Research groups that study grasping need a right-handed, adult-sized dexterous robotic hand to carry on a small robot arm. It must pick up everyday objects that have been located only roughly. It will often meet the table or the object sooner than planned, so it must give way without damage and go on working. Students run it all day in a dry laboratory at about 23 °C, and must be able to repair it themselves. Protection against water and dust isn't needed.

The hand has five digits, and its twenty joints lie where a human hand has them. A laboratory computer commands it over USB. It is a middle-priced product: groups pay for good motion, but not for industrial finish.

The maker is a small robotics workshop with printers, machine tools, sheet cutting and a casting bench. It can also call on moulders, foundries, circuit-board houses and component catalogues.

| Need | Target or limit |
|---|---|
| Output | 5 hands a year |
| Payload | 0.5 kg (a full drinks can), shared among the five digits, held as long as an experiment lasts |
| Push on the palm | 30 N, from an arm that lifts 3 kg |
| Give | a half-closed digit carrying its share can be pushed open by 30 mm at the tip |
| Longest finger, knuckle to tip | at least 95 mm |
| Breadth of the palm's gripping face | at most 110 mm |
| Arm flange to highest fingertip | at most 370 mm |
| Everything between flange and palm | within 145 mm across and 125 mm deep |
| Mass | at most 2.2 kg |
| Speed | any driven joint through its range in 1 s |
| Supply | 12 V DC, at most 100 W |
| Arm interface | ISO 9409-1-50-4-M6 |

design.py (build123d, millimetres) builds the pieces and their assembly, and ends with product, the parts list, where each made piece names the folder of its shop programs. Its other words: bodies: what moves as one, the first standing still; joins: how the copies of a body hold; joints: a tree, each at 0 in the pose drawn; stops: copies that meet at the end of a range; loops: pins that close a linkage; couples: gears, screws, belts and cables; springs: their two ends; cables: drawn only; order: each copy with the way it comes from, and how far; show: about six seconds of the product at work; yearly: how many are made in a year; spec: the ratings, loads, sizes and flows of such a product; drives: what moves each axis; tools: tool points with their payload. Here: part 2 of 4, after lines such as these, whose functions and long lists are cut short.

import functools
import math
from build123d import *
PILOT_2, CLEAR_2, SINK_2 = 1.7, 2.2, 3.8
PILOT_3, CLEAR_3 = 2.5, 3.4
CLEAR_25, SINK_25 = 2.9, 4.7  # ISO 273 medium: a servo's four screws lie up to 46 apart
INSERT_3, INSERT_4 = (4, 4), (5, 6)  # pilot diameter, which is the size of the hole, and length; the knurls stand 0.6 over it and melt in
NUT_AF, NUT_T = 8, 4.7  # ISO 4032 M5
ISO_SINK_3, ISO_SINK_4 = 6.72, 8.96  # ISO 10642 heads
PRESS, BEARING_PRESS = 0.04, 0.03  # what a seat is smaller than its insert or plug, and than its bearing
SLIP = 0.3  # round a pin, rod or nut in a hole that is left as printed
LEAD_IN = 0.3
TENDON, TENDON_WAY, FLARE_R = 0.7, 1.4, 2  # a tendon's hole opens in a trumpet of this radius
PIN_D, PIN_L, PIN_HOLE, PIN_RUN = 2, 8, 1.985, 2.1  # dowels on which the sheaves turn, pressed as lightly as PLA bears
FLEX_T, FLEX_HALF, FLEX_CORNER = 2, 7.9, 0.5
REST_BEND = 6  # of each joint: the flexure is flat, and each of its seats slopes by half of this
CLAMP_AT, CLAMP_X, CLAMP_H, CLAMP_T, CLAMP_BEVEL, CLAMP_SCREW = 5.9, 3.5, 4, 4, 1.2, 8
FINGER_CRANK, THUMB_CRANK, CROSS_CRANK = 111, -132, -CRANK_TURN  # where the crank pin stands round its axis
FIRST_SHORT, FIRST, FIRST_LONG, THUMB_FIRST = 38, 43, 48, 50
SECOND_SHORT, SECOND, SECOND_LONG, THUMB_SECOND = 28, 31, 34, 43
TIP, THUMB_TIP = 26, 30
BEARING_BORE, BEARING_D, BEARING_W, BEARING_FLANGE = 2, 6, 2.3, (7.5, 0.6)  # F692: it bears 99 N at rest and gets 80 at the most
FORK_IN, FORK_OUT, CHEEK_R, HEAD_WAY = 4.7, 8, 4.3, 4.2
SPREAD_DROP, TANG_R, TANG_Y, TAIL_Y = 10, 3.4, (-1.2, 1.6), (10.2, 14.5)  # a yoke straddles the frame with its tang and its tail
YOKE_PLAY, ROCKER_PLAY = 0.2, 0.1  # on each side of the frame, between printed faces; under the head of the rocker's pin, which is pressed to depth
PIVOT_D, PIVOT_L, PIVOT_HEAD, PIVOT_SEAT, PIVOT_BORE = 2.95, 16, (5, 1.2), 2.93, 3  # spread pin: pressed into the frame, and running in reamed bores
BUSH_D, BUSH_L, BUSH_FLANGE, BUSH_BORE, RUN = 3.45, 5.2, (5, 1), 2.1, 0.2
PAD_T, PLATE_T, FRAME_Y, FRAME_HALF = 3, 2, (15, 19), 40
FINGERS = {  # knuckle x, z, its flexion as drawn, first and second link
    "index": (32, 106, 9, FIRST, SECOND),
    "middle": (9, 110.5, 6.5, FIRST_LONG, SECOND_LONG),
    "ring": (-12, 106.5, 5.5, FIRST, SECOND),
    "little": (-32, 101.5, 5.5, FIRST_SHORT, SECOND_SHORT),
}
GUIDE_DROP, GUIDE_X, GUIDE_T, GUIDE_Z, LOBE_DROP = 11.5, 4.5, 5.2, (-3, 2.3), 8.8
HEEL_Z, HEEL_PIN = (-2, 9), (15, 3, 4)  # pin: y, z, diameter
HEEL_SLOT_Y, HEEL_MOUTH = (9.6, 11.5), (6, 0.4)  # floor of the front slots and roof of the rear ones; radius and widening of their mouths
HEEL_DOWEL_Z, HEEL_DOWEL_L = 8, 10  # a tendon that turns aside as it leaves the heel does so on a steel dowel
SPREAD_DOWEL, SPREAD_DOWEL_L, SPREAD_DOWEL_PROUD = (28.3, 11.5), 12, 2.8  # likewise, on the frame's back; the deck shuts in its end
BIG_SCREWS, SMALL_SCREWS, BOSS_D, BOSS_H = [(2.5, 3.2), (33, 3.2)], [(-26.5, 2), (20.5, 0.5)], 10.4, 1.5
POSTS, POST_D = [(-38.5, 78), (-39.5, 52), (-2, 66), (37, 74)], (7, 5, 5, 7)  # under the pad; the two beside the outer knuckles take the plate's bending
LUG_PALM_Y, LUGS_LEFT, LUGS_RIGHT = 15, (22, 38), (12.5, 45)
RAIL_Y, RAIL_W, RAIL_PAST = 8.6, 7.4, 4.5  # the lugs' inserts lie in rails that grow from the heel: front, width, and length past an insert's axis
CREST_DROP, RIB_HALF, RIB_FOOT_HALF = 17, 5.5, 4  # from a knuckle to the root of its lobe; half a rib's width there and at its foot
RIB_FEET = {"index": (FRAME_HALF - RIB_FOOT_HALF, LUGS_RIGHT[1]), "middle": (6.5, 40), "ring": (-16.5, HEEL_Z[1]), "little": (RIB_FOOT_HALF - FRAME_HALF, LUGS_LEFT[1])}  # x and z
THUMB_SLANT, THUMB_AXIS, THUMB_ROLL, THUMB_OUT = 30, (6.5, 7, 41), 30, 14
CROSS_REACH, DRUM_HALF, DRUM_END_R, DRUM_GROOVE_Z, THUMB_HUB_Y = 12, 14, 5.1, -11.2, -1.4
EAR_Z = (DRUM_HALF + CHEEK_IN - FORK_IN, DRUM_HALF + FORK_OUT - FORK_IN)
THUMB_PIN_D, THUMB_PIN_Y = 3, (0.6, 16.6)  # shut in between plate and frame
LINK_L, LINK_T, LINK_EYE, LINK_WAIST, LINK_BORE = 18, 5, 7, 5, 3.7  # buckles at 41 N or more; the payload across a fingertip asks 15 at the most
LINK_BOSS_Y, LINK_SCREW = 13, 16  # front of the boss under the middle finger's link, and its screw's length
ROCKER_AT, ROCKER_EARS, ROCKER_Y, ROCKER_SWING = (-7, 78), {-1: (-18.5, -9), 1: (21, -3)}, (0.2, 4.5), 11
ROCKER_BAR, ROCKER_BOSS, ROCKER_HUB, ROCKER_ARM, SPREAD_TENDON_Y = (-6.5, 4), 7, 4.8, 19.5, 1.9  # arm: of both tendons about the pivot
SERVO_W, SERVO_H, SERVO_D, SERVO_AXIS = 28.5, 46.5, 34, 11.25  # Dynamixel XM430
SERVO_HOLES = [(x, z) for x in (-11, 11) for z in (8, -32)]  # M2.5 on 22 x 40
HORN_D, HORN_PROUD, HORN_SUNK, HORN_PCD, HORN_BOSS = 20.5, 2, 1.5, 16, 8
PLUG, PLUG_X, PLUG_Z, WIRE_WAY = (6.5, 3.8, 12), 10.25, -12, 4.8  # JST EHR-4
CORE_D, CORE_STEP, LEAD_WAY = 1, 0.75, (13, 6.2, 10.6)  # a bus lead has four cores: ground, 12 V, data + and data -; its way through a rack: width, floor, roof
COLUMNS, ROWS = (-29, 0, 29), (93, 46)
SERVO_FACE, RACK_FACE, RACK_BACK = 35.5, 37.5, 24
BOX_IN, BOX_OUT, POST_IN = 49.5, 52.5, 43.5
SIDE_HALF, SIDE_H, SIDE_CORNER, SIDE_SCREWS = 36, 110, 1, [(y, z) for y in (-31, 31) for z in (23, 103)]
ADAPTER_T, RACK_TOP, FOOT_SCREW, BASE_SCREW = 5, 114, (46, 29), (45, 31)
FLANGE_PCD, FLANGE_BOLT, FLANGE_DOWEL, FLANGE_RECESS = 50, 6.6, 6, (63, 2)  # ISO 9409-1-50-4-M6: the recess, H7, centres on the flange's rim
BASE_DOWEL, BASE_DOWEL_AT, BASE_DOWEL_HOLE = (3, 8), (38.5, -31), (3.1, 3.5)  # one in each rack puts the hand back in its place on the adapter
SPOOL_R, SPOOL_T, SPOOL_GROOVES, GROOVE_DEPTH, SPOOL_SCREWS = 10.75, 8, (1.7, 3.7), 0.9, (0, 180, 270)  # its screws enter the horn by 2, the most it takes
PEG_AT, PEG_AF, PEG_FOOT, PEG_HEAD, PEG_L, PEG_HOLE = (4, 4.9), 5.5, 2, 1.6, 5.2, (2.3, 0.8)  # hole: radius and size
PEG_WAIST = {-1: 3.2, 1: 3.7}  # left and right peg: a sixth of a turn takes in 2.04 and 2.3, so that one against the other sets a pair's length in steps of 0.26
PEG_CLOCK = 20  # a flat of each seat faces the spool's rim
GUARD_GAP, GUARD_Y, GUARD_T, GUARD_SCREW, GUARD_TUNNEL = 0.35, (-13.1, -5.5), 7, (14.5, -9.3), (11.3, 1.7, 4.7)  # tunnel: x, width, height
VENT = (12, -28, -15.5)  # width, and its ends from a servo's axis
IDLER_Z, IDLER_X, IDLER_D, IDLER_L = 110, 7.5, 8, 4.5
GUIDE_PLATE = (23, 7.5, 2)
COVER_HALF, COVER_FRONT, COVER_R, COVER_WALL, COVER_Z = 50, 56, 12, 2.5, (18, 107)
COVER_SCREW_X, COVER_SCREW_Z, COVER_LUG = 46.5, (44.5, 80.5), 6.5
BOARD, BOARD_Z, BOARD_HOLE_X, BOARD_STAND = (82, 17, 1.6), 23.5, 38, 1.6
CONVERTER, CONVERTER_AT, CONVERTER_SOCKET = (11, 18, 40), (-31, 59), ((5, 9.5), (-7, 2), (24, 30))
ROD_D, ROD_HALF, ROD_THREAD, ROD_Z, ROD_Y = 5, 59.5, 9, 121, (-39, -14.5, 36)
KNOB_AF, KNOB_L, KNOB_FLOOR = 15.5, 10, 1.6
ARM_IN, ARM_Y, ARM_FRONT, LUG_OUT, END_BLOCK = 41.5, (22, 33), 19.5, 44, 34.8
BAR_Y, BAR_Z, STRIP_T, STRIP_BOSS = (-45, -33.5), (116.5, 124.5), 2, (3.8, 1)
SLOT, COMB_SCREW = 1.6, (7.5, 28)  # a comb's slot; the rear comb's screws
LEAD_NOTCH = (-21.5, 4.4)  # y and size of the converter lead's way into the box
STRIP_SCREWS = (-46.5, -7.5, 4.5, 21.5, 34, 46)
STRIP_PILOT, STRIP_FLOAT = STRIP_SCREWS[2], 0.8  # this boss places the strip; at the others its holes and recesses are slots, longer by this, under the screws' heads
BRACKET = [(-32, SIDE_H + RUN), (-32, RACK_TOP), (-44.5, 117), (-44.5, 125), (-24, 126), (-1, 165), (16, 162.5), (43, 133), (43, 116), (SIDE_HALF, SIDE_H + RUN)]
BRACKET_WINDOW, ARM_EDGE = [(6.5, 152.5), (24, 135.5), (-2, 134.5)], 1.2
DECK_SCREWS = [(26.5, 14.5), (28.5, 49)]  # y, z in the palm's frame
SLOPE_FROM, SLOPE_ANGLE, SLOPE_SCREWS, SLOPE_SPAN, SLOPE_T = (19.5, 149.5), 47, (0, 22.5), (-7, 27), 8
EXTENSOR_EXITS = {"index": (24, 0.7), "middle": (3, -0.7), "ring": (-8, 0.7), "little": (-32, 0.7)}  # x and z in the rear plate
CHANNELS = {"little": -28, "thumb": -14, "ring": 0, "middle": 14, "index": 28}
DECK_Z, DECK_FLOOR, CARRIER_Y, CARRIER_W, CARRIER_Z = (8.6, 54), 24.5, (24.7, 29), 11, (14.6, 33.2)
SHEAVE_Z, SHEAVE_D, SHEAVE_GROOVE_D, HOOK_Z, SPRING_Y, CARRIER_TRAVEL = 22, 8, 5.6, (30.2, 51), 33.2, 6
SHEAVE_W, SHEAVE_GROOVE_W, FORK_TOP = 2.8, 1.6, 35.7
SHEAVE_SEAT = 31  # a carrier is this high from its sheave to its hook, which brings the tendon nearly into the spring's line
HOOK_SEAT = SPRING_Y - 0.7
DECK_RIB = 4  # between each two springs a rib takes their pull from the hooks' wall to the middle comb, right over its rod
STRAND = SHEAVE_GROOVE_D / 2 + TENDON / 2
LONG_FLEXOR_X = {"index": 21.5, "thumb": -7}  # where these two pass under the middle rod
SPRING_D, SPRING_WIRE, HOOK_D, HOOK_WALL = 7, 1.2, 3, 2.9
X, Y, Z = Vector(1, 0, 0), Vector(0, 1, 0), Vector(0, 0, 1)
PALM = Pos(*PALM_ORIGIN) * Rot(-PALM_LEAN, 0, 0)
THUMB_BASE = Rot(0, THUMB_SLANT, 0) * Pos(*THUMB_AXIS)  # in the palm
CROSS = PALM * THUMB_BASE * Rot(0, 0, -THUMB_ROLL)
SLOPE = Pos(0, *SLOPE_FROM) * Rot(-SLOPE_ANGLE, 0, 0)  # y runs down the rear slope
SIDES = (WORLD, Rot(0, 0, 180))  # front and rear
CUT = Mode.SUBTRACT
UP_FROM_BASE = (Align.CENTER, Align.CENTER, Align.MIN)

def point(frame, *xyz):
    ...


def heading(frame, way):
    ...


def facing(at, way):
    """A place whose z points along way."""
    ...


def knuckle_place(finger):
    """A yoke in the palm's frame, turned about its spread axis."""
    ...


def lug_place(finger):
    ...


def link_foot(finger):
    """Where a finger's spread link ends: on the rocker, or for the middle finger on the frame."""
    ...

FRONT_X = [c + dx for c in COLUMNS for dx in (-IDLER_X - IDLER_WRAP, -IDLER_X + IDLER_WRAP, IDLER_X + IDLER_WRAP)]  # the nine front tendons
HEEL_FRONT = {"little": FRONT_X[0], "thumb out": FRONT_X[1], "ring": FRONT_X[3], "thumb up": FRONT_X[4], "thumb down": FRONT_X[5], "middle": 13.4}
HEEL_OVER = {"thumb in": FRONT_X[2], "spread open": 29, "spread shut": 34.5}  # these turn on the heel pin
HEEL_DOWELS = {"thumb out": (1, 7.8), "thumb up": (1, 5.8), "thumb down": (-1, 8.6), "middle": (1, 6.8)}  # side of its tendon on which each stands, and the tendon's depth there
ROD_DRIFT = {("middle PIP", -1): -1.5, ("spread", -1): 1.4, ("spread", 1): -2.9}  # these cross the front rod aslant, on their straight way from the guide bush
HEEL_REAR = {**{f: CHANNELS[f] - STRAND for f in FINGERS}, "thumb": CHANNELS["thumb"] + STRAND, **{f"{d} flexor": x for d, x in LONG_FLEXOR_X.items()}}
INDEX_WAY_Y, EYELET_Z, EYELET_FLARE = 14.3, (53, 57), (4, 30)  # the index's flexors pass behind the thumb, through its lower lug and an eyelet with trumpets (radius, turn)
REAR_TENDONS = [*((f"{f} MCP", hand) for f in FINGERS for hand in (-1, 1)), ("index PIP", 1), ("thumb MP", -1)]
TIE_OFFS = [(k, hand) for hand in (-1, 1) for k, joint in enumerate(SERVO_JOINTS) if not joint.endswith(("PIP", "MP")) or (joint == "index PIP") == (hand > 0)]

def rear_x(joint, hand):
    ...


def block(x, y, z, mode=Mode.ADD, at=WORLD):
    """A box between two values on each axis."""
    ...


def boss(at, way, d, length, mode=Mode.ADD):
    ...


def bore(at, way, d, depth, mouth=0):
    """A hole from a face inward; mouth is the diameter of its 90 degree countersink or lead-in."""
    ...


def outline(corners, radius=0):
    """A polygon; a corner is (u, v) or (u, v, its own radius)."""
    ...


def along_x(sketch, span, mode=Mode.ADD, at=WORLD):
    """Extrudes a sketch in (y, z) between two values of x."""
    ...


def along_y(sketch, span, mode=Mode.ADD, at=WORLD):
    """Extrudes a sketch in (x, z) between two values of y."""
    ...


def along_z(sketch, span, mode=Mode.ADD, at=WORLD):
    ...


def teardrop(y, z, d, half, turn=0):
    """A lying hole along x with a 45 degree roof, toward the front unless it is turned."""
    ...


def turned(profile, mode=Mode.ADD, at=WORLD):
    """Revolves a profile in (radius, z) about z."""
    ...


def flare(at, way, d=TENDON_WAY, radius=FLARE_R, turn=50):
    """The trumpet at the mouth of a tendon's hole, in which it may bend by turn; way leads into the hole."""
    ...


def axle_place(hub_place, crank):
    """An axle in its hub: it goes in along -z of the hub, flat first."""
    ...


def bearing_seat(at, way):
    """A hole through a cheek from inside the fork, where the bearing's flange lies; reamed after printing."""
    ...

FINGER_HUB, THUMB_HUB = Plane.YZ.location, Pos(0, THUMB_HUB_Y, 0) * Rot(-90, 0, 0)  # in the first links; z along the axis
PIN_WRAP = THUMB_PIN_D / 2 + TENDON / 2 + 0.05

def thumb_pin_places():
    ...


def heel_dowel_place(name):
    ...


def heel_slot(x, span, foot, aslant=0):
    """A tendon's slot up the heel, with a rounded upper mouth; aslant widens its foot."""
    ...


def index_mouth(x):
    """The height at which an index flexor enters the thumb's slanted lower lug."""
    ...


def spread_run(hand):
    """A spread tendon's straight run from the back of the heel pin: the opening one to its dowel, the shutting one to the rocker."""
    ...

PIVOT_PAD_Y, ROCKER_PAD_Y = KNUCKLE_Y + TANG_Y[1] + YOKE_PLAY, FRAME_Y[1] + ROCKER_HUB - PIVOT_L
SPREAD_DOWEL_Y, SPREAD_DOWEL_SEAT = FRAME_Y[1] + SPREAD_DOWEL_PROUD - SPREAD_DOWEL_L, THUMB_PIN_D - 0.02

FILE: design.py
def make_palm_frame():
    front, back = FRAME_Y
    pin_y, pin_z, pin_d = HEEL_PIN
    crest = []
    for x, z, *_ in FINGERS.values():
        crest += [(x + 7.5, z - CREST_DROP, 1), (x + 3, z - 6.5, 2.5), (x - 3, z - 6.5, 2.5), (x - 7.5, z - CREST_DROP, 1)]
    with BuildPart() as frame:
        along_y(outline([(-FRAME_HALF, HEEL_Z[0]), (FRAME_HALF, HEEL_Z[0]), (FRAME_HALF, 84, 2), *crest, (-FRAME_HALF, 81)]), FRAME_Y)
        along_y(outline([(-FRAME_HALF + 1, HEEL_Z[0]), (FRAME_HALF, HEEL_Z[0]), (FRAME_HALF, HEEL_Z[1]), (-FRAME_HALF + 1, HEEL_Z[1], 3)]), (PLATE_T, front))
        for finger, (x, z, *_) in FINGERS.items():
            (foot_x, foot_z), root, pin = RIB_FEET[finger], z - CREST_DROP, z - SPREAD_DROP
            along_y(outline([(foot_x - RIB_FOOT_HALF, foot_z), (foot_x + RIB_FOOT_HALF, foot_z), (x + RIB_HALF, root),
                             (x + TANG_R, pin), (x - TANG_R, pin), (x - RIB_HALF, root)]), (PIVOT_PAD_Y, front))
            boss((x, PIVOT_PAD_Y, z - SPREAD_DROP), Y, 2 * TANG_R, front - PIVOT_PAD_Y)
            bore((x, PIVOT_PAD_Y, z - SPREAD_DROP), Y, PIVOT_SEAT, back - PIVOT_PAD_Y, PIVOT_SEAT + 2 * LEAD_IN)
        boss((ROCKER_AT[0], ROCKER_PAD_Y, ROCKER_AT[1]), Y, ROCKER_BOSS, front - ROCKER_PAD_Y)
        bore((ROCKER_AT[0], back, ROCKER_AT[1]), -Y, PIVOT_SEAT, back - ROCKER_PAD_Y, PIVOT_SEAT + 2 * LEAD_IN)
        for (x, z), size in zip(POSTS, POST_D):
            boss((x, PLATE_T, z), Y, size, back - PLATE_T)
        for x, z in POSTS + SMALL_SCREWS:
            bore((x, PLATE_T, z), Y, PILOT_2, 7)
        for x, z in BIG_SCREWS:
            bore((x, PLATE_T, z), Y, INSERT_4[0] - PRESS, 7.5)
        # bearing lugs of CMC 1
        for side, root in ((-1, 10), (1, 5)):
            ear = outline([(-4.5, front - THUMB_AXIS[1]), (-4.5, -4.5, 4.4), (4.2, -4.5, 3.9), (root, front - THUMB_AXIS[1])])
            along_z(ear, (side * EAR_Z[0], side * EAR_Z[1]), at=THUMB_BASE)
            bearing_seat(point(THUMB_BASE, 0, 0, side * EAR_Z[0]), heading(THUMB_BASE, Z * side))
        bore(point(THUMB_BASE, 0, 0, -DRUM_HALF - 4), heading(THUMB_BASE, -Z), HEAD_WAY, 30)  # driver's way to the lower one
        # seats for the wrist brackets' screws; the upper right one, beside the thumb's cross, is only pressed toward the frame's back
        inner = FRAME_HALF - RAIL_W
        block((-FRAME_HALF, -inner), (RAIL_Y, front), (HEEL_Z[1] - 3, LUGS_LEFT[1] + RAIL_PAST))
        along_y(outline([(SPREAD_DOWEL[0] - 2.5, HEEL_Z[1]), (FRAME_HALF, HEEL_Z[1]), (FRAME_HALF, LUGS_RIGHT[0] + RAIL_PAST), (inner - 2, LUGS_RIGHT[0] + RAIL_PAST),
                         (SPREAD_DOWEL[0] - 2.5, SPREAD_DOWEL[1] + 2)]), (RAIL_Y, front))
        block((inner + 1, FRAME_HALF), (LUG_PALM_Y - 4, front), (LUGS_RIGHT[1] - RAIL_PAST, LUGS_RIGHT[1] + RAIL_PAST))
        for side, lugs in ((-1, LUGS_LEFT), (1, LUGS_RIGHT)):
            for z in lugs:
                bore((side * FRAME_HALF, LUG_PALM_Y, z), X * -side, INSERT_3[0] - PRESS, 5.6)
        ways = HEEL_REAR["index flexor"], HEEL_REAR["index"]
        block((ways[0] - 3, ways[1] + 3), (INDEX_WAY_Y - 3, front), EYELET_Z)
        for x in ways:
            bore((x, INDEX_WAY_Y, HEEL_Z[1]), Z, SLOT, EYELET_Z[1] - HEEL_Z[1])
            flare(Vector(x, INDEX_WAY_Y, index_mouth(x)), Z, SLOT, *EYELET_FLARE)
            flare(Vector(x, INDEX_WAY_Y, EYELET_Z[1]), -Z, SLOT, *EYELET_FLARE)
        bore(point(THUMB_BASE, 0, 0, 0), heading(THUMB_BASE, Z), 2 * (DRUM_END_R + SLIP), DRUM_HALF)  # room for the cross's end
        for p in thumb_pin_places():
            boss((p.X, front - 1.5, p.Z), Y, 2 * THUMB_PIN_D, 1.5)
            bore((p.X, front - 1.5, p.Z), Y, THUMB_PIN_D + SLIP, THUMB_PIN_Y[1] - front + 1.5, THUMB_PIN_D + SLIP + 2 * LEAD_IN)
        # tendon slots in the heel, and its steel pins
        half, (floor, roof) = SLOT / 2, HEEL_SLOT_Y
        for name, x in list(HEEL_FRONT.items())[1:]:
            heel_slot(x, (0, floor), HEEL_Z[0], -ROD_DRIFT.get((f"{name} PIP", -1), 0))
        block((HEEL_FRONT["thumb down"] - 2.8, HEEL_FRONT["middle"]), (0, floor), (HEEL_Z[0], 4), CUT)  # runs into the driver's way
        block((HEEL_FRONT["thumb down"], HEEL_FRONT["middle"]), (0, floor), HEEL_Z, CUT)
        for p in map(heel_dowel_place, HEEL_DOWELS):
            bore((p.X, PLATE_T, p.Z), Y, THUMB_PIN_D + SLIP, THUMB_PIN_Y[0] + HEEL_DOWEL_L - PLATE_T)
        x = HEEL_OVER["thumb in"]
        block((x - half, x + half), (6.5, back), (HEEL_Z[0], 7), CUT)
        for x in HEEL_REAR.values():
            block((x - half, x + half), (front, back), (HEEL_Z[0], pin_z), CUT)
            heel_slot(x, (roof, front), HEEL_Z[0])
        block((HEEL_OVER["spread open"] - 1.6, HEEL_OVER["spread shut"] + 2.6), (roof + 1, back), (HEEL_Z[0], pin_z), CUT)
        for start, end in map(spread_run, (-1, 1)):
            run = Plane(origin=start, z_dir=end - start, x_dir=Y.cross(end - start)).location
            block((-half - 0.1, half + 0.1), (-half, back - front), (-1, (end - start).length), CUT, run)
        bore((SPREAD_DOWEL[0], back, SPREAD_DOWEL[1]), -Y, SPREAD_DOWEL_SEAT, back - RAIL_Y, SPREAD_DOWEL_SEAT + 2 * LEAD_IN)
        teardrop(pin_y, pin_z, pin_d + SLIP, FRAME_HALF)
        x, z = link_foot("middle")
        boss((x, LINK_BOSS_Y, z), Y, ROCKER_BOSS, back - LINK_BOSS_Y)
        bore((x, back, z), -Y, PILOT_2, back - LINK_BOSS_Y)
    return frame.part


def ear_way(hand):
    """From one of the rocker's ears toward the heel, along its tendon."""
    (x, z), turn = ROCKER_EARS[hand], spread_run(hand)[hand < 0]
    return Vector(turn.X - ROCKER_AT[0] - x, 0, turn.Z - ROCKER_AT[1] - z).normalized()


def make_spread_rocker():
    """Pulls the ring and little yokes and pushes the index yoke"""
    little, ring, index = pins = [(x - ROCKER_AT[0], z - ROCKER_AT[1]) for x, z in map(link_foot, ("little", "ring", "index"))]
    (low, high), r, (open_x, open_z) = ROCKER_BAR, ROCKER_BOSS / 2, ROCKER_EARS[-1]
    with BuildPart() as rocker:
        along_y(outline([(little[0] - r, little[1] + r, r - 0.1), (little[0] - r, little[1] - r - 1, r), (open_x - 3, open_z - 4.5, 4), (open_x + 4, open_z - 4.5, 3), (open_x + 6, low, 3),
                         (index[0] + r, low - 1, 8), (index[0] + r, index[1] + r, r - 0.1), (index[0] - r, index[1] + r, r - 0.1), (index[0] - r, high, 3),
                         (ring[0] + r, high, 3), (ring[0] + r, ring[1] + r, r - 0.1), (ring[0] - r, ring[1] + r, r - 0.1), (ring[0] - r, little[1] + 2, 2), (little[0] + r, little[1] + r, 2)]), ROCKER_Y)
        boss((0, ROCKER_Y[0], 0), Y, ROCKER_BOSS, ROCKER_HUB - ROCKER_Y[0] - ROCKER_PLAY)
        bore((0, ROCKER_HUB, 0), -Y, PIVOT_BORE, ROCKER_HUB, PIVOT_BORE + 2 * LEAD_IN)
        for x, z in pins:
            bore((x, 0, z), Y, PILOT_2, ROCKER_HUB)
        for hand, (x, z) in ROCKER_EARS.items():  # each tendon enters from below and is knotted in the hole from front to back
            bore((x, 0, z), Y, 2.6, ROCKER_HUB)
            bore((x, SPREAD_TENDON_Y, z), ear_way(hand), TENDON_WAY, 8)
    return rocker.part


def make_spread_link():
    with BuildPart() as link:
        with BuildSketch() as shape:
            with Locations((0, 0), (LINK_L, 0)):
                Circle(LINK_EYE / 2)
            with Locations((LINK_L / 2, 0)):
                Rectangle(LINK_L, LINK_WAIST)
            fillet([v for v in shape.vertices() if abs(abs(v.Y) - LINK_WAIST / 2) < 0.01], 4)
            with Locations((0, 0), (LINK_L, 0)):
                Circle(LINK_BORE / 2, mode=CUT)
        extrude(amount=LINK_T)
    return link.part


# ---------------------------------------------------------------- wrist frame
def wrist_bracket(side, lugs):
    """An A-frame that carries the three rods and the palm; side is -1 for the little finger's."""
    def span(a, b):
        return side * a, side * b
    outer = side * BOX_OUT
    with BuildPart() as bracket:
        along_x(outline(BRACKET, 1.5), span(BOX_IN, BOX_OUT))
        along_x(outline([(ARM_FRONT, 7.5), (ARM_Y[0] + 2, 2), (ARM_Y[1] - 1, -0.5), (ARM_Y[1] + 3, 2), (ARM_Y[1] + 3, 7), (ARM_Y[1], 10), (ARM_Y[1], DECK_Z[1]),
                         (ARM_FRONT, DECK_Z[1] - 4)]), span(ARM_IN, BOX_OUT), at=PALM)
        block(span(ARM_IN, BOX_IN), (SLOPE_SPAN[0] - 7, SLOPE_SPAN[1]), (-SLOPE_T / 2, SLOPE_T / 2), at=SLOPE)
        along_x(outline(BRACKET_WINDOW, 1), span(ARM_IN, BOX_OUT), CUT)
        along_z(outline([(outer - side * ARM_EDGE, ARM_FRONT), (outer, ARM_FRONT), (outer, ARM_FRONT + ARM_EDGE)]), (7, DECK_Z[1]), CUT, PALM)
        for end in (-1, 1):
            block(span(ARM_IN + 0.5, BOX_IN), (end * RACK_BACK, end * 33), (RACK_TOP, ROD_Z))
            bore((side * FOOT_SCREW[0], end * FOOT_SCREW[1], ROD_Z), -Z, CLEAR_3, ROD_Z - RACK_TOP)
        for z in lugs:
            along_x(outline([(LUG_PALM_Y - 4.5, z - 4.5, 4.4), (ARM_Y[0] - 0.3, z - 4.5), (ARM_Y[0] - 0.3, z + 4.5), (LUG_PALM_Y - 4.5, z + 4.5, 4.4)]),
                    span(FRAME_HALF, LUG_OUT), at=PALM)
            bore(point(PALM, side * LUG_OUT, LUG_PALM_Y, z), X * -side, CLEAR_3, LUG_OUT - FRAME_HALF, ISO_SINK_3)
        pin_y, pin_z, _ = HEEL_PIN  # a tab shuts the heel pin in
        along_x(outline([(pin_y - 2.5, pin_z - 2.5, 2.4), (ARM_Y[0] - 0.3, pin_z - 0.5), (ARM_Y[0] - 0.3, pin_z + 6), (pin_y - 2.5, pin_z + 2.5)]), span(FRAME_HALF, LUG_OUT), at=PALM)
        for y in ROD_Y:
            bore((outer, y, ROD_Z), X * -side, ROD_D + SLIP, BOX_OUT - ARM_IN, ROD_D + SLIP + 2 * LEAD_IN)
        for end in (-1, 1):
            bore((side * FOOT_SCREW[0], end * FOOT_SCREW[1], ROD_Z), Z, 6.2, 30)  # driver's way to the foot screw
        if side > 0:
            y, size = LEAD_NOTCH
            block((BOX_IN, BOX_OUT), (y - size / 2, y + size / 2), (SIDE_H, SIDE_H + size), CUT)
        low, high = (point(PALM, outer, y, z) for y, z in DECK_SCREWS)
        upper, lower = (point(SLOPE, outer, y, 0) for y in SLOPE_SCREWS)
        for at, mouth in ((low, ISO_SINK_3), (high, 0), (upper, 0), (lower, ISO_SINK_3)):
            bore(at, X * -side, CLEAR_3, BOX_OUT - ARM_IN, mouth)
    return bracket.part


def make_wrist_bracket_left():
    return wrist_bracket(-1, LUGS_LEFT)


def make_wrist_bracket_right():
    return wrist_bracket(1, LUGS_RIGHT)


def dovetail(play, high=CARRIER_Y[1]):
    """Section of a spring carrier in (x, y)."""
    half, low = CARRIER_W / 2 + play, CARRIER_Y[0]
    return outline([(-half, low - play), (half, low - play), (half, low + 1.2), (half - 1.8, low + 3), (half - 1.8, high + play),
                    (1.8 - half, high + play), (1.8 - half, low + 3), (-half, low + 1.2)])


def make_spring_deck():
    """Guides the five floating pulleys and anchors their springs"""
    channels = list(CHANNELS.values())
    with BuildPart() as deck:
        block((-ARM_IN, ARM_IN), (ARM_Y[0], CARRIER_Y[1] - 0.6), (DECK_Z[0], CARRIER_Z[1] + 3))
        block((-ARM_IN, ARM_IN), (ARM_Y[0], DECK_FLOOR), DECK_Z)
        block((-ARM_IN, ARM_IN), (ARM_Y[0], HOOK_SEAT), (HOOK_Z[1] - HOOK_WALL, DECK_Z[1]))
        for left, right in zip(channels, channels[1:]):
            block(((left + right - DECK_RIB) / 2, (left + right + DECK_RIB) / 2), (DECK_FLOOR, HOOK_SEAT), DECK_Z)
        for side in (-1, 1):
            block((side * END_BLOCK, side * ARM_IN), ARM_Y, DECK_Z)
            for y, z in DECK_SCREWS:
                bore((side * ARM_IN, y, z), X * -side, INSERT_3[0] - PRESS, 5.7)
        for x in CHANNELS.values():
            along_z(Pos(x, 0) * dovetail(0.2), (DECK_Z[0], CARRIER_Z[1]), CUT)
            bore((x, HOOK_SEAT, HOOK_Z[1]), -Y, PILOT_3, 7.5)
    return deck.part


def make_spring_carrier():
    """Slides in the deck with its sheave in a fork; its nose stops on the middle comb"""
    base, nose, half = CARRIER_Y[1], CARRIER_Z[0], STRAND - TENDON / 2 - RUN
    with BuildPart() as carrier:
        along_z(dovetail(0), CARRIER_Z)
        along_z(dovetail(0, SHEAVE_SEAT), (SHEAVE_Z - half, CARRIER_Z[1]))
        along_y(outline([(-half, nose), (half, nose), (half, SHEAVE_Z + half, half - 0.1), (-half, SHEAVE_Z + half, half - 0.1)]), (base, FORK_TOP))
        block((-half, half), (SHEAVE_SEAT, SHEAVE_SEAT + SHEAVE_W + RUN + SLIP), (SHEAVE_Z - SHEAVE_D / 2 - SLIP, SHEAVE_Z + half), CUT)
        bore((0, FORK_TOP, SHEAVE_Z), -Y, PIN_HOLE, FORK_TOP - CARRIER_Y[0])
        along_y(Pos(0, HOOK_Z[0]) * outline([(-3.5, -3.5, 3), (3.5, -3.5, 3), (3.5, HOOK_WALL, 1), (-3.5, HOOK_WALL, 1)]), (base, HOOK_SEAT))
        bore((0, HOOK_SEAT, HOOK_Z[0]), -Y, PILOT_3, HOOK_SEAT - CARRIER_Y[0])
    return carrier.part

def make_middle_comb():
    """Keeps each tendon in its place on the middle rod, and stops the carriers. Its nose is the strut between that rod and the palm's heel:
    it takes the 250 N with which the tendons draw the two together, at 0.8 MPa, so that the lugs' screws carry only the outside loads"""
    rod = point(PALM.inverse(), 0, ROD_Y[1], ROD_Z)
    nose, front, spine, back, top, tip = FRAME_Y[1], ARM_Y[0], 27, 36, DECK_Z[0], FRAME_HALF - 2
    with BuildPart() as comb:
        along_x(outline([(front, top), (front, 4), (spine - 1, 0), (back, 0, 3), (back, top)]), (-ARM_IN, ARM_IN))
        along_z(outline([(-tip, nose), (tip, nose), (FRAME_HALF - SLIP, front), (SLIP - FRAME_HALF, front)]), (4, top))
        teardrop(rod.Y, rod.Z, ROD_D + SLIP, ARM_IN, 180)
        for x in [*(c + side * STRAND for c in CHANNELS.values() for side in (-1, 1)), *LONG_FLEXOR_X.values()]:
            roof = 5.2 if abs(x - HEEL_OVER["thumb in"]) < SLOT else 4
            along_x(outline([(nose, 0), (nose, roof), (front, roof), (spine, 3), (spine, top), (back, top), (back, 0)]), (x - SLOT / 2, x + SLOT / 2), CUT)
        block((HEEL_OVER["spread open"] - SLOT / 2, SPREAD_DOWEL[0] + PIN_WRAP + SLOT / 2), (nose, nose + SPREAD_TENDON_Y + 0.2), (0, top), CUT)
    return comb.part


def make_rear_comb():
    """Keeps each tendon in its place on the rear rod, and props the rod on the rack"""
    y, top, back = ROD_Y[2], ROD_Z + 4.4, ROD_Y[2] + 5
    with BuildPart() as comb:
        along_x(outline([(RACK_BACK, RACK_TOP), (RACK_FACE, RACK_TOP), (back, RACK_TOP + back - RACK_FACE), (back, top, 1.5), (y - 4.6, top, 1.5), (y - 4.6, ROD_Z), (RACK_BACK, ROD_Z)]),
                (-ARM_IN, ARM_IN))
        teardrop(y, ROD_Z, ROD_D + SLIP, ARM_IN, -90)
        for x in (rear_x(*tendon) for tendon in REAR_TENDONS):
            along_x(outline([(y, RACK_TOP), (back, RACK_TOP), (back, top), (RACK_BACK, top), (RACK_BACK, ROD_Z), (y, ROD_Z)]), (x - SLOT / 2, x + SLOT / 2), CUT)
        for side in (-1, 1):
            bore((side * COMB_SCREW[0], COMB_SCREW[1], ROD_Z), -Z, CLEAR_3, ROD_Z - RACK_TOP)
    return comb.part


def extensor_run(finger, beyond):
    """Where an extensor enters and leaves the rear plate, in the plate's frame."""
    x, z = EXTENSOR_EXITS[finger]
    enters, leaves = Vector(rear_x(f"{finger} MCP", 1), SLOPE_SPAN[1], z), Vector(x, SLOPE_SPAN[0], z)
    way = (leaves - enters).normalized()
    return enters - way * beyond, leaves + way * beyond


def make_sheave():
    hole, r, root, low, high = PIN_RUN / 2, SHEAVE_D / 2, SHEAVE_GROOVE_D / 2, (SHEAVE_W - SHEAVE_GROOVE_W) / 2, (SHEAVE_W + SHEAVE_GROOVE_W) / 2
    with BuildPart() as sheave:
        turned([(hole, 0), (r, 0), (r, low), (root, low), (root, high), (r, high), (r, SHEAVE_W), (hole, SHEAVE_W)])
    return sheave.part


def make_rear_plate():
    """Closes the wrist frame's slope and leads the four extensors to the back of the hand"""
    with BuildPart() as plate:
        block((-ARM_IN, ARM_IN), SLOPE_SPAN, (-SLOPE_T / 2, SLOPE_T / 2))
        chamfer(plate.edges().filter_by(Axis.X), 0.8)
        along_z(outline([(x * (END_BLOCK - 1), SLOPE_SPAN[k] + 4 - 8 * k) for x, k in ((-1, 0), (1, 0), (1, 1), (-1, 1))], 2), (-SLOPE_T / 2, SLOPE_T / 2 - 2), CUT)
        for side in (-1, 1):
            for y in SLOPE_SCREWS:
                bore((side * ARM_IN, y, 0), X * -side, INSERT_3[0] - PRESS, 5.7)
        for finger in FINGERS:
            enters, leaves = extensor_run(finger, 2)
            bore(enters, leaves - enters, SLOT, (leaves - enters).length)
            for mouth, way in zip(extensor_run(finger, 0), (leaves - enters, enters - leaves)):
                flare(mouth, way, SLOT, 3.5, 55)
    return plate.part


def make_crossbar():
    """A comb round the front rod: one slot a tendon."""
    (front, back), (low, high) = BAR_Y, BAR_Z
    with BuildPart() as bar:
        along_x(outline([(front, low), (-RACK_FACE, low), (-RACK_FACE, RACK_TOP), (back, RACK_TOP), (back, high + 0.5, 3), (front, high + 0.5, 2)]), (-BOX_IN, BOX_IN))
        teardrop(ROD_Y[0], ROD_Z, ROD_D + SLIP, BOX_IN)
        for x, drift in zip(FRONT_X, [0] * 6 + list(ROD_DRIFT.values())):
            block((x + min(1.4 * drift, 0) - SLOT / 2, x + max(1.4 * drift, 0) + SLOT / 2), (front, ROD_Y[0] + 1), (low, high + 1), CUT)
        block((FRONT_X[5], FRONT_X[6]), (front, ROD_Y[0] + 1), (low, high + 1), CUT)  # these two share a slot
        for x, drift in ((FRONT_X[2], 0), (FRONT_X[7], ROD_DRIFT["spread", -1]), (FRONT_X[8], ROD_DRIFT["spread", 1])):  # these run back over its top to the heel pin
            block((x + 1.25 * drift - SLOT, x + 1.25 * drift + SLOT), (ROD_Y[0], back), (ROD_Z + ROD_D / 2, high + 1), CUT)
        for x in STRIP_SCREWS:
            boss((x, front, ROD_Z), -Y, *STRIP_BOSS)
            bore((x, front - STRIP_BOSS[1], ROD_Z), Y, PILOT_2, 5)
    return bar.part


def make_crossbar_strip():
    with BuildPart() as strip:
        block((-BOX_OUT + 0.3, BOX_OUT - 0.3), (BAR_Y[0] - STRIP_T, BAR_Y[0]), BAR_Z)
        chamfer(strip.faces().sort_by(Axis.Y)[0].edges(), 0.4)
        for x in STRIP_SCREWS:
            for d, depth in ((CLEAR_2, STRIP_T), (STRIP_BOSS[0] + SLIP, STRIP_BOSS[1])):
                with BuildSketch(Plane.XZ.offset(-BAR_Y[0])), Locations((x, ROD_Z)):
                    if x == STRIP_PILOT:
                        Circle(d / 2)
                    else:
                        SlotOverall(d + STRIP_FLOAT, d)
                extrude(amount=depth, mode=CUT)
    return strip.part


def make_tendon_rod():
    with BuildPart() as rod:
        boss((-ROD_HALF, 0, 0), X, ROD_D, 2 * ROD_HALF)
        chamfer(rod.edges().filter_by(GeomType.CIRCLE), 0.5)
    return rod.part


def make_knob():
    with BuildPart() as knob:
        with BuildSketch():
            RegularPolygon(KNOB_AF / 2, 6, major_radius=False)
        extrude(amount=KNOB_L)
        chamfer(knob.faces().sort_by(Axis.Z)[-1].edges(), 1.2)
        with BuildSketch(Plane.XY.offset(KNOB_FLOOR)):  # the nut slides in from behind, and the rod locks it there
            RegularPolygon((NUT_AF + SLIP) / 2, 6, major_radius=False)
            Rectangle(KNOB_AF, NUT_AF + SLIP, align=(Align.MIN, Align.CENTER))
        extrude(amount=NUT_T + SLIP, mode=CUT)
        bore((0, 0, 0), Z, ROD_D + 2 * SLIP, ROD_HALF - BOX_OUT + 1)
    return knob.part


# ---------------------------------------------------------------- motor box
def make_servo_rack():
    """Carries six servos, horns outward; front and rear are alike"""
    low, high = ROWS[1] + SERVO_AXIS - SERVO_H - 0.35, ROWS[0] + SERVO_AXIS + 0.35
    with BuildPart() as rack:
        block((-BOX_IN, BOX_IN), (-RACK_FACE, -RACK_BACK), (ADAPTER_T, RACK_TOP))
        along_y(outline([(1.6 - POST_IN, low), (POST_IN - 1.6, low), (POST_IN, low + 1.6), (POST_IN, high), (-POST_IN, high), (-POST_IN, low + 1.6)]), (-SERVO_FACE, 0), CUT)
        for column in COLUMNS:
            for row in ROWS:
                bore((column, -RACK_FACE, row), Y, HORN_D + 0.6, 2)
                block((column - VENT[0] / 2, column + VENT[0] / 2), (-RACK_FACE, -SERVO_FACE), (row + VENT[1], row + VENT[2]), CUT)
                for x, z in SERVO_HOLES:
                    bore((column + x, -RACK_FACE, row + z), Y, CLEAR_25, 2, SINK_25)
            for x in (-IDLER_X, IDLER_X):
                bore((column + x, -RACK_FACE, IDLER_Z), Y, PILOT_2, 7)
            block((column - LEAD_WAY[0] / 2, column + LEAD_WAY[0] / 2), (-RACK_FACE, 0), LEAD_WAY[1:], CUT)  # way of a bus lead and its plug
        for side in (-1, 1):
            for y, z in SIDE_SCREWS[:2]:
                bore((side * BOX_IN, y, z), X * -side, INSERT_3[0] - PRESS, 5)
            for z in COVER_SCREW_Z:
                bore((side * COVER_SCREW_X, -RACK_FACE, z), Y, PILOT_3, 9)
            bore((side * FOOT_SCREW[0], -FOOT_SCREW[1], RACK_TOP), -Z, INSERT_3[0] - PRESS, 6)
            bore((side * BASE_SCREW[0], -BASE_SCREW[1], ADAPTER_T), Z, INSERT_3[0] - PRESS, 5.7)
            for row in ROWS:
                bore((side * GUARD_SCREW[0], -SERVO_FACE, row + GUARD_SCREW[1]), -Y, CLEAR_2, RACK_FACE - SERVO_FACE, SINK_2)
            bore((side * COMB_SCREW[0], -COMB_SCREW[1], RACK_TOP), -Z, PILOT_3, 8.4)
            bore((side * BOARD_HOLE_X, -SERVO_FACE, BOARD_Z), -Y, CLEAR_2, RACK_FACE - SERVO_FACE, SINK_2)
        bore((*BASE_DOWEL_AT, ADAPTER_T), Z, *BASE_DOWEL_HOLE, BASE_DOWEL_HOLE[0] + 2 * LEAD_IN)
    return rack.part


def make_spool_guard():
    """Cradles a row of spools closer than a tendon is thick, so that none can change grooves; the lower row's tendons pass under it"""
    half, (tunnel_x, width, height) = COLUMNS[-1] + SPOOL_R - 0.3, GUARD_TUNNEL
    with BuildPart() as guard:
        block((-half, half), GUARD_Y, (0, GUARD_T))
        for column in COLUMNS:
            bore((column, 0, 0), Z, 2 * (SPOOL_R + GUARD_GAP), GUARD_T)
            for x in (column - tunnel_x, column + tunnel_x):
                if abs(x) < half:
                    block((x - width / 2, x + width / 2), GUARD_Y, (0, height), CUT)
        for side in (-1, 1):
            bore((side * GUARD_SCREW[0], GUARD_SCREW[1], 0), Z, PILOT_2, 5)
    return guard.part


def make_side_plate():
    with BuildPart() as plate:
        with BuildSketch():
            with Locations((0, SIDE_H / 2)):
                RectangleRounded(2 * SIDE_HALF, SIDE_H, SIDE_CORNER)
            with Locations(*SIDE_SCREWS):
                Circle(CLEAR_3 / 2, mode=CUT)
        extrude(amount=BOX_OUT - BOX_IN)
    return plate.part


ADAPTER_SCREWS = [(sx * BASE_SCREW[0], sy * BASE_SCREW[1]) for sx in (-1, 1) for sy in (-1, 1)]
FLANGE_BOLTS = [(FLANGE_PCD / 2 * math.cos(a), FLANGE_PCD / 2 * math.sin(a)) for a in (math.radians(45 + 90 * k) for k in range(4))]
ADAPTER_HALF, ADAPTER_CORNER, ADAPTER_BORE, ADAPTER_WINDOW = (BOX_IN, SIDE_HALF), 2, 31.5, (39.5, 11, 44, 4)  # window: x, width, length, radius
ADAPTER_DOWELS = [(side * BASE_DOWEL_AT[0], side * BASE_DOWEL_AT[1]) for side in (1, -1)]


def make_arm_adapter():
    """Mates with a tool flange ISO 9409-1-50-4-M6; it stays on the arm under four low-head M6, and the hand is set on its dowels and screwed to its corners"""
    with BuildPart() as plate:
        with BuildSketch():
            RectangleRounded(2 * ADAPTER_HALF[0], 2 * ADAPTER_HALF[1], ADAPTER_CORNER)
            Circle(ADAPTER_BORE / 2, mode=CUT)
            with Locations((0, FLANGE_PCD / 2)):
                Circle(FLANGE_DOWEL / 2, mode=CUT)
            with Locations((-ADAPTER_WINDOW[0], 0), (ADAPTER_WINDOW[0], 0)):
                RectangleRounded(*ADAPTER_WINDOW[1:], mode=CUT)
        extrude(amount=ADAPTER_T)
        for x, y in ADAPTER_SCREWS:
            bore((x, y, 0), Z, CLEAR_3, ADAPTER_T, ISO_SINK_3)
        for x, y in FLANGE_BOLTS:
            bore((x, y, 0), Z, FLANGE_BOLT, ADAPTER_T)
        for x, y in ADAPTER_DOWELS:
            bore((x, y, 0), Z, BASE_DOWEL[0] - BEARING_PRESS, ADAPTER_T)
        bore((0, 0, 0), Z, *FLANGE_RECESS, FLANGE_RECESS[0] + 2 * LEAD_IN)
    return plate.part


def make_cover():
    """Open above and below for the servos' heat and the board's plugs; the rear one is like the front one"""
    def shell(inset):
        half, front = COVER_HALF - inset, COVER_FRONT - inset
        return outline([(-half, -RACK_FACE), (-half, -front, COVER_R - inset), (half, -front, COVER_R - inset), (half, -RACK_FACE)])
    with BuildPart() as cover:
        along_z(shell(0), COVER_Z)
        chamfer(cover.faces().sort_by(Axis.Z)[-1].edges().sort_by(Axis.Y)[:-1], 0.6)
        along_z(shell(COVER_WALL), COVER_Z, CUT)
        for side in (-1, 1):
            for z in COVER_SCREW_Z:
                x, inner = side * COVER_SCREW_X, side * (COVER_SCREW_X - 5)
                along_y(outline([(inner, z - 5), (side * COVER_HALF, z - 13), (side * COVER_HALF, z + 5), (inner, z + 5)]), (-COVER_FRONT, -RACK_FACE))
                along_y(Pos(x + side * 5, z) * outline([(-8.2, -3.2), (8.2, -3.2), (8.2, 3.2), (-8.2, 3.2)], 3.1), (-COVER_FRONT - 1, -RACK_FACE - COVER_LUG), CUT)
                bore((x, -RACK_FACE, z), -Y, CLEAR_3, COVER_LUG)
        along_z(shell(0), COVER_Z, Mode.INTERSECT)
    return cover.part


def peg_place(hand):
    """The floor of a peg's seat in its spool."""
    return Pos(hand * PEG_AT[0], PEG_AT[1], SPOOL_T - PEG_FOOT) * Rot(0, 0, hand * PEG_CLOCK)


def make_spool():
    """Two grooves, so that a tendon pair winds opposite ways; each end is tied to a peg in a hexagonal seat in its face."""
    grooves = [p for z in SPOOL_GROOVES for p in ((SPOOL_R, z - GROOVE_DEPTH), (SPOOL_R - GROOVE_DEPTH, z), (SPOOL_R, z + GROOVE_DEPTH))]
    with BuildPart() as spool:
        turned([(HORN_BOSS / 2 + 0.15, 0), (SPOOL_R - 0.6, 0), (SPOOL_R, 0.6), *grooves, (SPOOL_R, SPOOL_T), (HORN_BOSS / 2 + 0.15, SPOOL_T)])
        for angle in SPOOL_SCREWS:
            bore(point(Rot(0, 0, angle), HORN_PCD / 2, 0, 0), Z, CLEAR_2, SPOOL_T)
        for hand in (-1, 1):
            with BuildSketch(Plane(peg_place(hand))):
                RegularPolygon((PEG_AF + RUN) / 2, 6, major_radius=False)
            extrude(amount=PEG_FOOT, mode=CUT)
            bore((hand * PEG_AT[0], PEG_AT[1], SPOOL_T), -Z, PILOT_2, SPOOL_T)
        block((-1, 1), (SPOOL_R - 2.5, SPOOL_R), (1, SPOOL_T), CUT)  # the tendons climb to the face here
    return spool.part


def tie_peg(waist):
    """A tendon is knotted through its head. With its screw backed off by 2, the peg is lifted, wound with a 5.5 nut driver and let down into its seat,
    whose flats hold the tendon's 51 N mm at 3 MPa; the screw only keeps it there."""
    r, top = PEG_AF / math.sqrt(3), PEG_L - PEG_HEAD
    with BuildPart() as peg:
        with BuildSketch():
            RegularPolygon(PEG_AF / 2, 6, major_radius=False)
        extrude(amount=PEG_L)
        turned([(BUSH_BORE / 2, 0), (r - LEAD_IN, 0), (r + LEAD_IN, 2 * LEAD_IN), (r + LEAD_IN, PEG_FOOT), (waist / 2, PEG_FOOT), (waist / 2, top), (r + LEAD_IN, top),
                (r + LEAD_IN, PEG_L), (BUSH_BORE / 2, PEG_L)], Mode.INTERSECT, Rot(0, 0, 30))
        bore((PEG_HOLE[0], 0, PEG_L), -Z, PEG_HOLE[1], PEG_HEAD)
    return peg.part


def make_tie_peg():
    return tie_peg(PEG_WAIST[-1])


def make_vernier_peg():
    return tie_peg(PEG_WAIST[1])


def make_guide_bush():
    with BuildPart() as bush:
        Cylinder(IDLER_D / 2, IDLER_L, align=UP_FROM_BASE)
        chamfer(bush.edges().filter_by(GeomType.CIRCLE), LEAD_IN)
        bore((0, 0, 0), Z, CLEAR_2, IDLER_L)
    return bush.part


def make_guide_plate():
    with BuildPart() as plate:
        with BuildSketch():
            RectangleRounded(*GUIDE_PLATE[:2], 2.5)
            with Locations((-IDLER_X, 0), (IDLER_X, 0)):
                Circle(CLEAR_2 / 2, mode=CUT)
        extrude(amount=GUIDE_PLATE[2])
    return plate.part


def make_hub_board():
    """Shares the 12 V among three fused servo chains and joins them to the converter"""
    with BuildPart() as board:
        with BuildSketch():
            Rectangle(*BOARD[:2])
            with Locations((-BOARD_HOLE_X, 0), (BOARD_HOLE_X, 0)):
                Circle(CLEAR_2 / 2, mode=CUT)
        extrude(amount=BOARD[2])
    return board.part


# ---------------------------------------------------------------- bought parts
def make_servo():
    """Dynamixel XM430-W210-R; origin on the output axis in the case's front face, z out of the horn."""
    with BuildPart() as case:
        block((-SERVO_W / 2, SERVO_W / 2), (SERVO_AXIS - SERVO_H, SERVO_AXIS), (-SERVO_D, 0))
        chamfer(case.edges().filter_by(Axis.Z), 1.5)
        bore((0, 0, 0), -Z, HORN_D + 0.1, HORN_SUNK)
        for x, y in SERVO_HOLES:
            bore((x, y, 0), -Z, 2.5, 4)
        # wiring channel and the two bus sockets
        back, half = (-SERVO_D, WIRE_WAY - SERVO_D), (PLUG[2] - PRESS) / 2
        block((PLUG[0] / 2 - PLUG_X, PLUG_X - PLUG[0] / 2), (-SERVO_H, SERVO_H), back, CUT)
        block((-PLUG_X - PLUG[0] / 2, PLUG_X + PLUG[0] / 2), (PLUG_Z - half, PLUG_Z + half), (back[1] - PLUG[1], back[1]), CUT)
    return case.part


def make_servo_horn():
    with BuildPart() as horn:
        turned([(0, -HORN_SUNK), (HORN_D / 2, -HORN_SUNK), (HORN_D / 2, HORN_PROUD), (HORN_BOSS / 2, HORN_PROUD), (HORN_BOSS / 2, HORN_PROUD + 2),
                (2.25, HORN_PROUD + 2), (2.25, HORN_PROUD + 4), (0, HORN_PROUD + 4)])
        with Locations((0, 0, HORN_PROUD)), PolarLocations(HORN_PCD / 2, 8):
            Hole(1)
    return horn.part


def make_bus_plug():
    with BuildPart() as plug:
        Box(PLUG[0], PLUG[2], PLUG[1])
        for y in (-4, 4):
            block((-PLUG[0] / 2, PLUG[0] / 2), (y - 0.5, y + 0.5), (-PLUG[1] / 2, 0.5 - PLUG[1] / 2), CUT)  # keyways
    return plug.part


def make_converter():
    width, depth, height = CONVERTER
    with BuildPart() as case:
        block((0, width), (-depth / 2, depth / 2), (0, height))
        fillet(case.edges(), 1)
        for z in (4, 12, 22):
            block((1.5, width - 1.5), (-depth / 2, 0.6 - depth / 2), (z - 2, z + 4), CUT)
        block((3.5, width), (-depth / 2, 3), (height - 10, height), CUT)
        block(*CONVERTER_SOCKET, CUT)
        block((4, 7), (-4, 4), (0, 5), CUT)  # micro USB socket
    return case.part


def make_converter_plug():
    width, depth, height = CONVERTER
    with BuildPart() as plug:
        block((3.5, width + 1), (-depth / 2 - 0.5, 3), (height - 10, height + 8))
        chamfer(plug.faces().sort_by(Axis.Z)[-1].edges(), 1.2)
        across, (front, rear), height_span = CONVERTER_SOCKET
        block(across, (front - PRESS / 2, rear + PRESS / 2), height_span)
        block((width + 1, width + 2), (-6, 0), (height - 4, height + 5))  # latch
    return plug.part


def make_series_spring():
    """Extension spring, 23 long inside its loops when free and 23.8 as fitted: it pulls 16 N at rest, 45 under the payload and 78 at the carrier's stop."""
    r, inside, length = SPRING_D / 2 - 0.05, SPRING_D - 2 * SPRING_WIRE, HOOK_Z[1] - HOOK_Z[0]
    slack, start = (inside - HOOK_D) / 2, inside - HOOK_D / 2
    with BuildPart() as spring:
        boss((0, 0, start), Z, SPRING_D, length - 2 * start)
        bore((0, 0, start), Z, inside, length - 2 * start)
        for z, way in ((slack, 1), (length - slack, -1)):
            along_y(Pos(0, z) * outline([(-r, -way * r, r - 0.05), (r, -way * r, r - 0.05), (r, way * r), (-r, way * r)]), (-SPRING_WIRE / 2, SPRING_WIRE / 2))
            bore((0, -1, z), Y, inside, 2)
    return spring.part


def hex_nut(d, flats, height):
    with BuildPart() as nut:
        with BuildSketch():
            RegularPolygon(flats / 2, 6, major_radius=False)
            Circle(d / 2, mode=CUT)
        extrude(amount=height)
    return nut.part


def make_rod_nut():
    return hex_nut(ROD_D, NUT_AF, NUT_T)


def make_board_nut():
    return hex_nut(2, 4, BOARD_STAND)


def make_bearing_inner():
    with BuildPart() as ring:
        turned([(BEARING_BORE / 2, 0), (1.6, 0), (1.6, BEARING_W), (BEARING_BORE / 2, BEARING_W)])
    return ring.part


def make_bearing_outer():
    with BuildPart() as ring:
        flange_r, flange_t = BEARING_FLANGE[0] / 2, BEARING_FLANGE[1]
        turned([(1.62, 0.2), (2.4, 0.2), (2.4, 0), (flange_r, 0), (flange_r, flange_t), (BEARING_D / 2, flange_t), (BEARING_D / 2, BEARING_W),
                (2.4, BEARING_W), (2.4, BEARING_W - 0.2), (1.62, BEARING_W - 0.2)])
    return ring.part


@functools.cache
def screw(d, length, head, head_d, star=False):
    """Origin where the head bears (countersunk: its top); the shank points to -z. star: with a hexalobular socket."""
    r, tip = d / 2, 0.12 * d
    shank = [(0, -length), (r - tip, -length), (r, tip - length)]
    top = {"socket": d, "button": 0.65 * d, "sunk": 0}[head]
    rim = {"socket": [(r, 0), (head_d / 2, 0), (head_d / 2, 0.9 * d), (head_d / 2 - 0.1 * d, d)],
           "button": [(r, 0), (head_d / 2, 0), (head_d / 2, 0.25 * d), (0.4 * head_d, 0.5 * d), (0.3 * head_d, top)],
           "sunk": [(r, r - head_d / 2), (head_d / 2, 0)]}[head]
    with BuildPart() as part:
        turned([*shank, *rim, (0, top)])
        with BuildSketch(Plane.XY.offset(top)):
            if star:
                Circle(0.49 * d)
                with PolarLocations(0.53 * d, 6):
                    Circle(0.18 * d, mode=CUT)
            else:
                RegularPolygon((0.4 if head == "socket" else 0.32) * d, 6, major_radius=False)
        extrude(amount=-0.5 * d, mode=CUT)
    return part.part


@functools.cache
def insert(d, size):
    with BuildPart() as part:
        turned([(d / 2, 0), (size[0] / 2, 0), (size[0] / 2, -size[1]), (d / 2, -size[1])])
    return part.part


@functools.cache
def dowel(d, length):
    with BuildPart() as pin:
        Cylinder(d / 2, length, align=UP_FROM_BASE)
        chamfer(pin.edges().filter_by(GeomType.CIRCLE), 0.1 * d)
    return pin.part


# ---------------------------------------------------------------- where the copies stand
def placed(frame, at, way):
    """A place in a frame, with z along way: a screw's head lies on that side."""
    return frame * facing(at, way)


def chain(base, first, second):
    middle = base * Pos(0, 0, first) * Rot(REST_BEND, 0, 0)
    return base, middle, middle * Pos(0, 0, second) * Rot(REST_BEND, 0, 0)


DIGITS = [*FINGERS, "thumb"]
KNUCKLE = {f: PALM * knuckle_place(f) for f in FINGERS}
THUMB_PIVOT = CROSS * Pos(CROSS_REACH, 0, 0)
LENGTHS = {**{f: (*row[3:], TIP) for f, row in FINGERS.items()}, "thumb": (THUMB_FIRST, THUMB_SECOND, THUMB_TIP)}
BASES = {**{f: KNUCKLE[f] * Rot(row[2], 0, 0) for f, row in FINGERS.items()}, "thumb": THUMB_PIVOT * Rot(0, THUMB_OUT, 0) * Pos(0, -THUMB_HUB_Y, 0)}
LINKS = {d: chain(BASES[d], *LENGTHS[d][:2]) for d in DIGITS}
FLEXURES = [LINKS[d][k] * Pos(0, 0, LENGTHS[d][k]) * Rot(REST_BEND / 2, 0, 0) for d in DIGITS for k in (0, 1)]
CLAMPS = [f * Pos(0, -FLEX_T / 2, z) * Rot(0, 180 * (z > 0), 0) for f in FLEXURES for z in (-CLAMP_AT, CLAMP_AT)]
PIVOTS = [*((KNUCKLE[f], X, FORK_IN) for f in FINGERS), (THUMB_PIVOT, Y, FORK_IN), (PALM * THUMB_BASE, Z, DRUM_HALF)]
BEARINGS = [placed(frame, axis * side * half, axis * side) for frame, axis, half in PIVOTS for side in (-1, 1)]
LINK_Y = FRAME_Y[1] + IDLER_L  # the middle link's foot is clamped on a guide bush
MIDDLE_FOOT = placed(PALM, (link_foot("middle")[0], FRAME_Y[1], link_foot("middle")[1]), Y)
ROCKED = ("index", "ring", "little")
BUSHES = [placed(PALM, (x, LINK_Y, z), Y) for x, z in [*map(lug_place, FINGERS), *map(link_foot, (*ROCKED, "middle"))]]
SPREAD_PINS = [*(placed(k, (0, TAIL_Y[1] - PIVOT_L - PIVOT_HEAD[1], -SPREAD_DROP), Y) for k in KNUCKLE.values()),
               placed(PALM, (ROCKER_AT[0], ROCKER_PAD_Y + PIVOT_L + PIVOT_HEAD[1], ROCKER_AT[1]), -Y)]
SHEAVES = [placed(PALM, (x, SHEAVE_SEAT + RUN / 2, SHEAVE_Z), Y) for x in CHANNELS.values()]
AXLES = [*(axle_place(LINKS[f][0] * FINGER_HUB, FINGER_CRANK) for f in FINGERS), axle_place(LINKS["thumb"][0] * THUMB_HUB, THUMB_CRANK), axle_place(CROSS, CROSS_CRANK)]
SPREAD_LINKS = [PALM * Plane(origin=(link_foot(f)[0], LINK_Y + (BUSH_L - LINK_T) / 2, link_foot(f)[1]), z_dir=Y,
                             x_dir=(lug_place(f)[0] - link_foot(f)[0], 0, lug_place(f)[1] - link_foot(f)[1])).location for f in FINGERS]
GUIDES = [PALM * Pos(x, PLATE_T, z - GUIDE_DROP) for x, z, *_ in FINGERS.values()]
LUG_SIDES = [(side, z) for side, lugs in ((-1, LUGS_LEFT), (1, LUGS_RIGHT)) for z in lugs]
CROSS_SCREWS = [placed(frame, (side * BOX_OUT, y, z), X * side) for frame, y, z in
                [(PALM, *DECK_SCREWS[0]), (SLOPE, SLOPE_SCREWS[1], 0), (PALM, *DECK_SCREWS[1]), (SLOPE, SLOPE_SCREWS[0], 0)] for side in (-1, 1)]
KNOBS = [Plane(origin=(side * BOX_OUT, y, ROD_Z), x_dir=Y, z_dir=X * side).location for y in ROD_Y for side in (-1, 1)]
UPRIGHT = Rot(90, 0, 0)  # z toward the front, y up
SERVOS = [side * Pos(column, -SERVO_FACE, row) * UPRIGHT for side in SIDES for row in ROWS for column in COLUMNS]
PLUGS = [(k, side) for k in range(len(SERVOS)) for side in (-1, 1) if not (3 <= k < 6 and side > 0)]  # each chain ends at a lower front servo
PLUG_DEPTH = WIRE_WAY - PLUG[1] / 2 - SERVO_D
GUIDE_PLATES = [side * Pos(column, -RACK_FACE - IDLER_L, IDLER_Z) * UPRIGHT for side in SIDES for column in COLUMNS]
SIDE_HOLES = [placed(side, (end * BOX_OUT, y, z), X * end) for side in SIDES for end in (-1, 1) for y, z in SIDE_SCREWS[:2]]
FOOT_HOLES = [side * Pos(end * FOOT_SCREW[0], -FOOT_SCREW[1], RACK_TOP) for side in SIDES for end in (-1, 1)]
HUB_BOARD = SIDES[1] * Pos(0, -RACK_FACE - BOARD_STAND, BOARD_Z) * UPRIGHT
CONVERTER_PLACE = Pos(BOX_OUT, *CONVERTER_AT)
PEGS = [SERVOS[k] * Pos(0, 0, HORN_PROUD) * peg_place(hand) for k, hand in TIE_OFFS]
GUARDS = [side * Pos(0, -RACK_FACE, row) * UPRIGHT for side in SIDES for row in ROWS]


# ---------------------------------------------------------------- tendons and leads
def via(body, frame, *xyz):
    return body, point(frame, *xyz)


def over(body, frame, xyz, axis, d):
    """A tendon's turn, right-handed about axis, round something of diameter d; on a drum, body names who holds its start, its middle and its end."""
    return body, point(frame, *xyz), heading(frame, axis), d / 2 + TENDON / 2 + 0.05


def tangent(turn, outside, sense):
    _, centre, axis, r = turn
    out = outside - centre
    out -= axis * out.dot(axis)
    angle = math.acos(min(r / out.length, 1)) * sense
    return centre + (out.normalized() * math.cos(angle) + axis.cross(out.normalized()) * math.sin(angle)) * r

def taut(way, bend):
    """Points and directions of a line drawn tight along its way, with corners of radius bend."""
    ends = [[stop[1], stop[1]] for stop in way]
    for _ in range(4):
        for k, stop in enumerate(way):
            if len(stop) > 2:
                ends[k] = [tangent(stop, ends[k - 1][1], 1), tangent(stop, ends[k + 1][0], -1)]
    through = []
    for k, (stop, (arrive, leave)) in enumerate(zip(way, ends)):
        before = arrive - ends[k - 1][1] if k else ends[1][0] - leave
        after = ends[k + 1][0] - leave if k + 1 < len(way) else before
        if len(stop) > 2:
            body, centre, axis, _ = stop
            a, b = arrive - centre, leave - centre
            sweep = math.atan2(a.cross(b).dot(axis), a.dot(b))
            sweep = sweep if sweep > -0.35 else sweep + 2 * math.pi
            steps = math.ceil(sweep / (1.1 if isinstance(body, str) else 1.65)) if sweep > 0.1 else 0
            for i in range(steps + 1):
                spoke = a * math.cos(t := sweep * i / max(steps, 1)) + axis.cross(a) * math.sin(t)
                holder = body if isinstance(body, str) else body[0 if i == 0 else 2 if i == steps else 1]
                through.append((holder, centre + spoke, before if i == 0 else after if i == steps else axis.cross(spoke)))
        elif (turn := math.radians(before.get_angle(after))) < 0.02:
            through.append((stop[0], arrive, after))
        else:
            run = min(max(bend * math.tan(turn / 2), 0.5), before.length * (0.9 if k == 1 else 0.48), after.length * (0.9 if k == len(way) - 2 else 0.48))
            through += [(stop[0], arrive - before.normalized() * run, before), (stop[0], arrive + after.normalized() * run, after)]
    return [[body, listed(p), listed(d.normalized())] for body, p, d in through]


def listed(vector):
    return [round(v, 4) for v in vector]
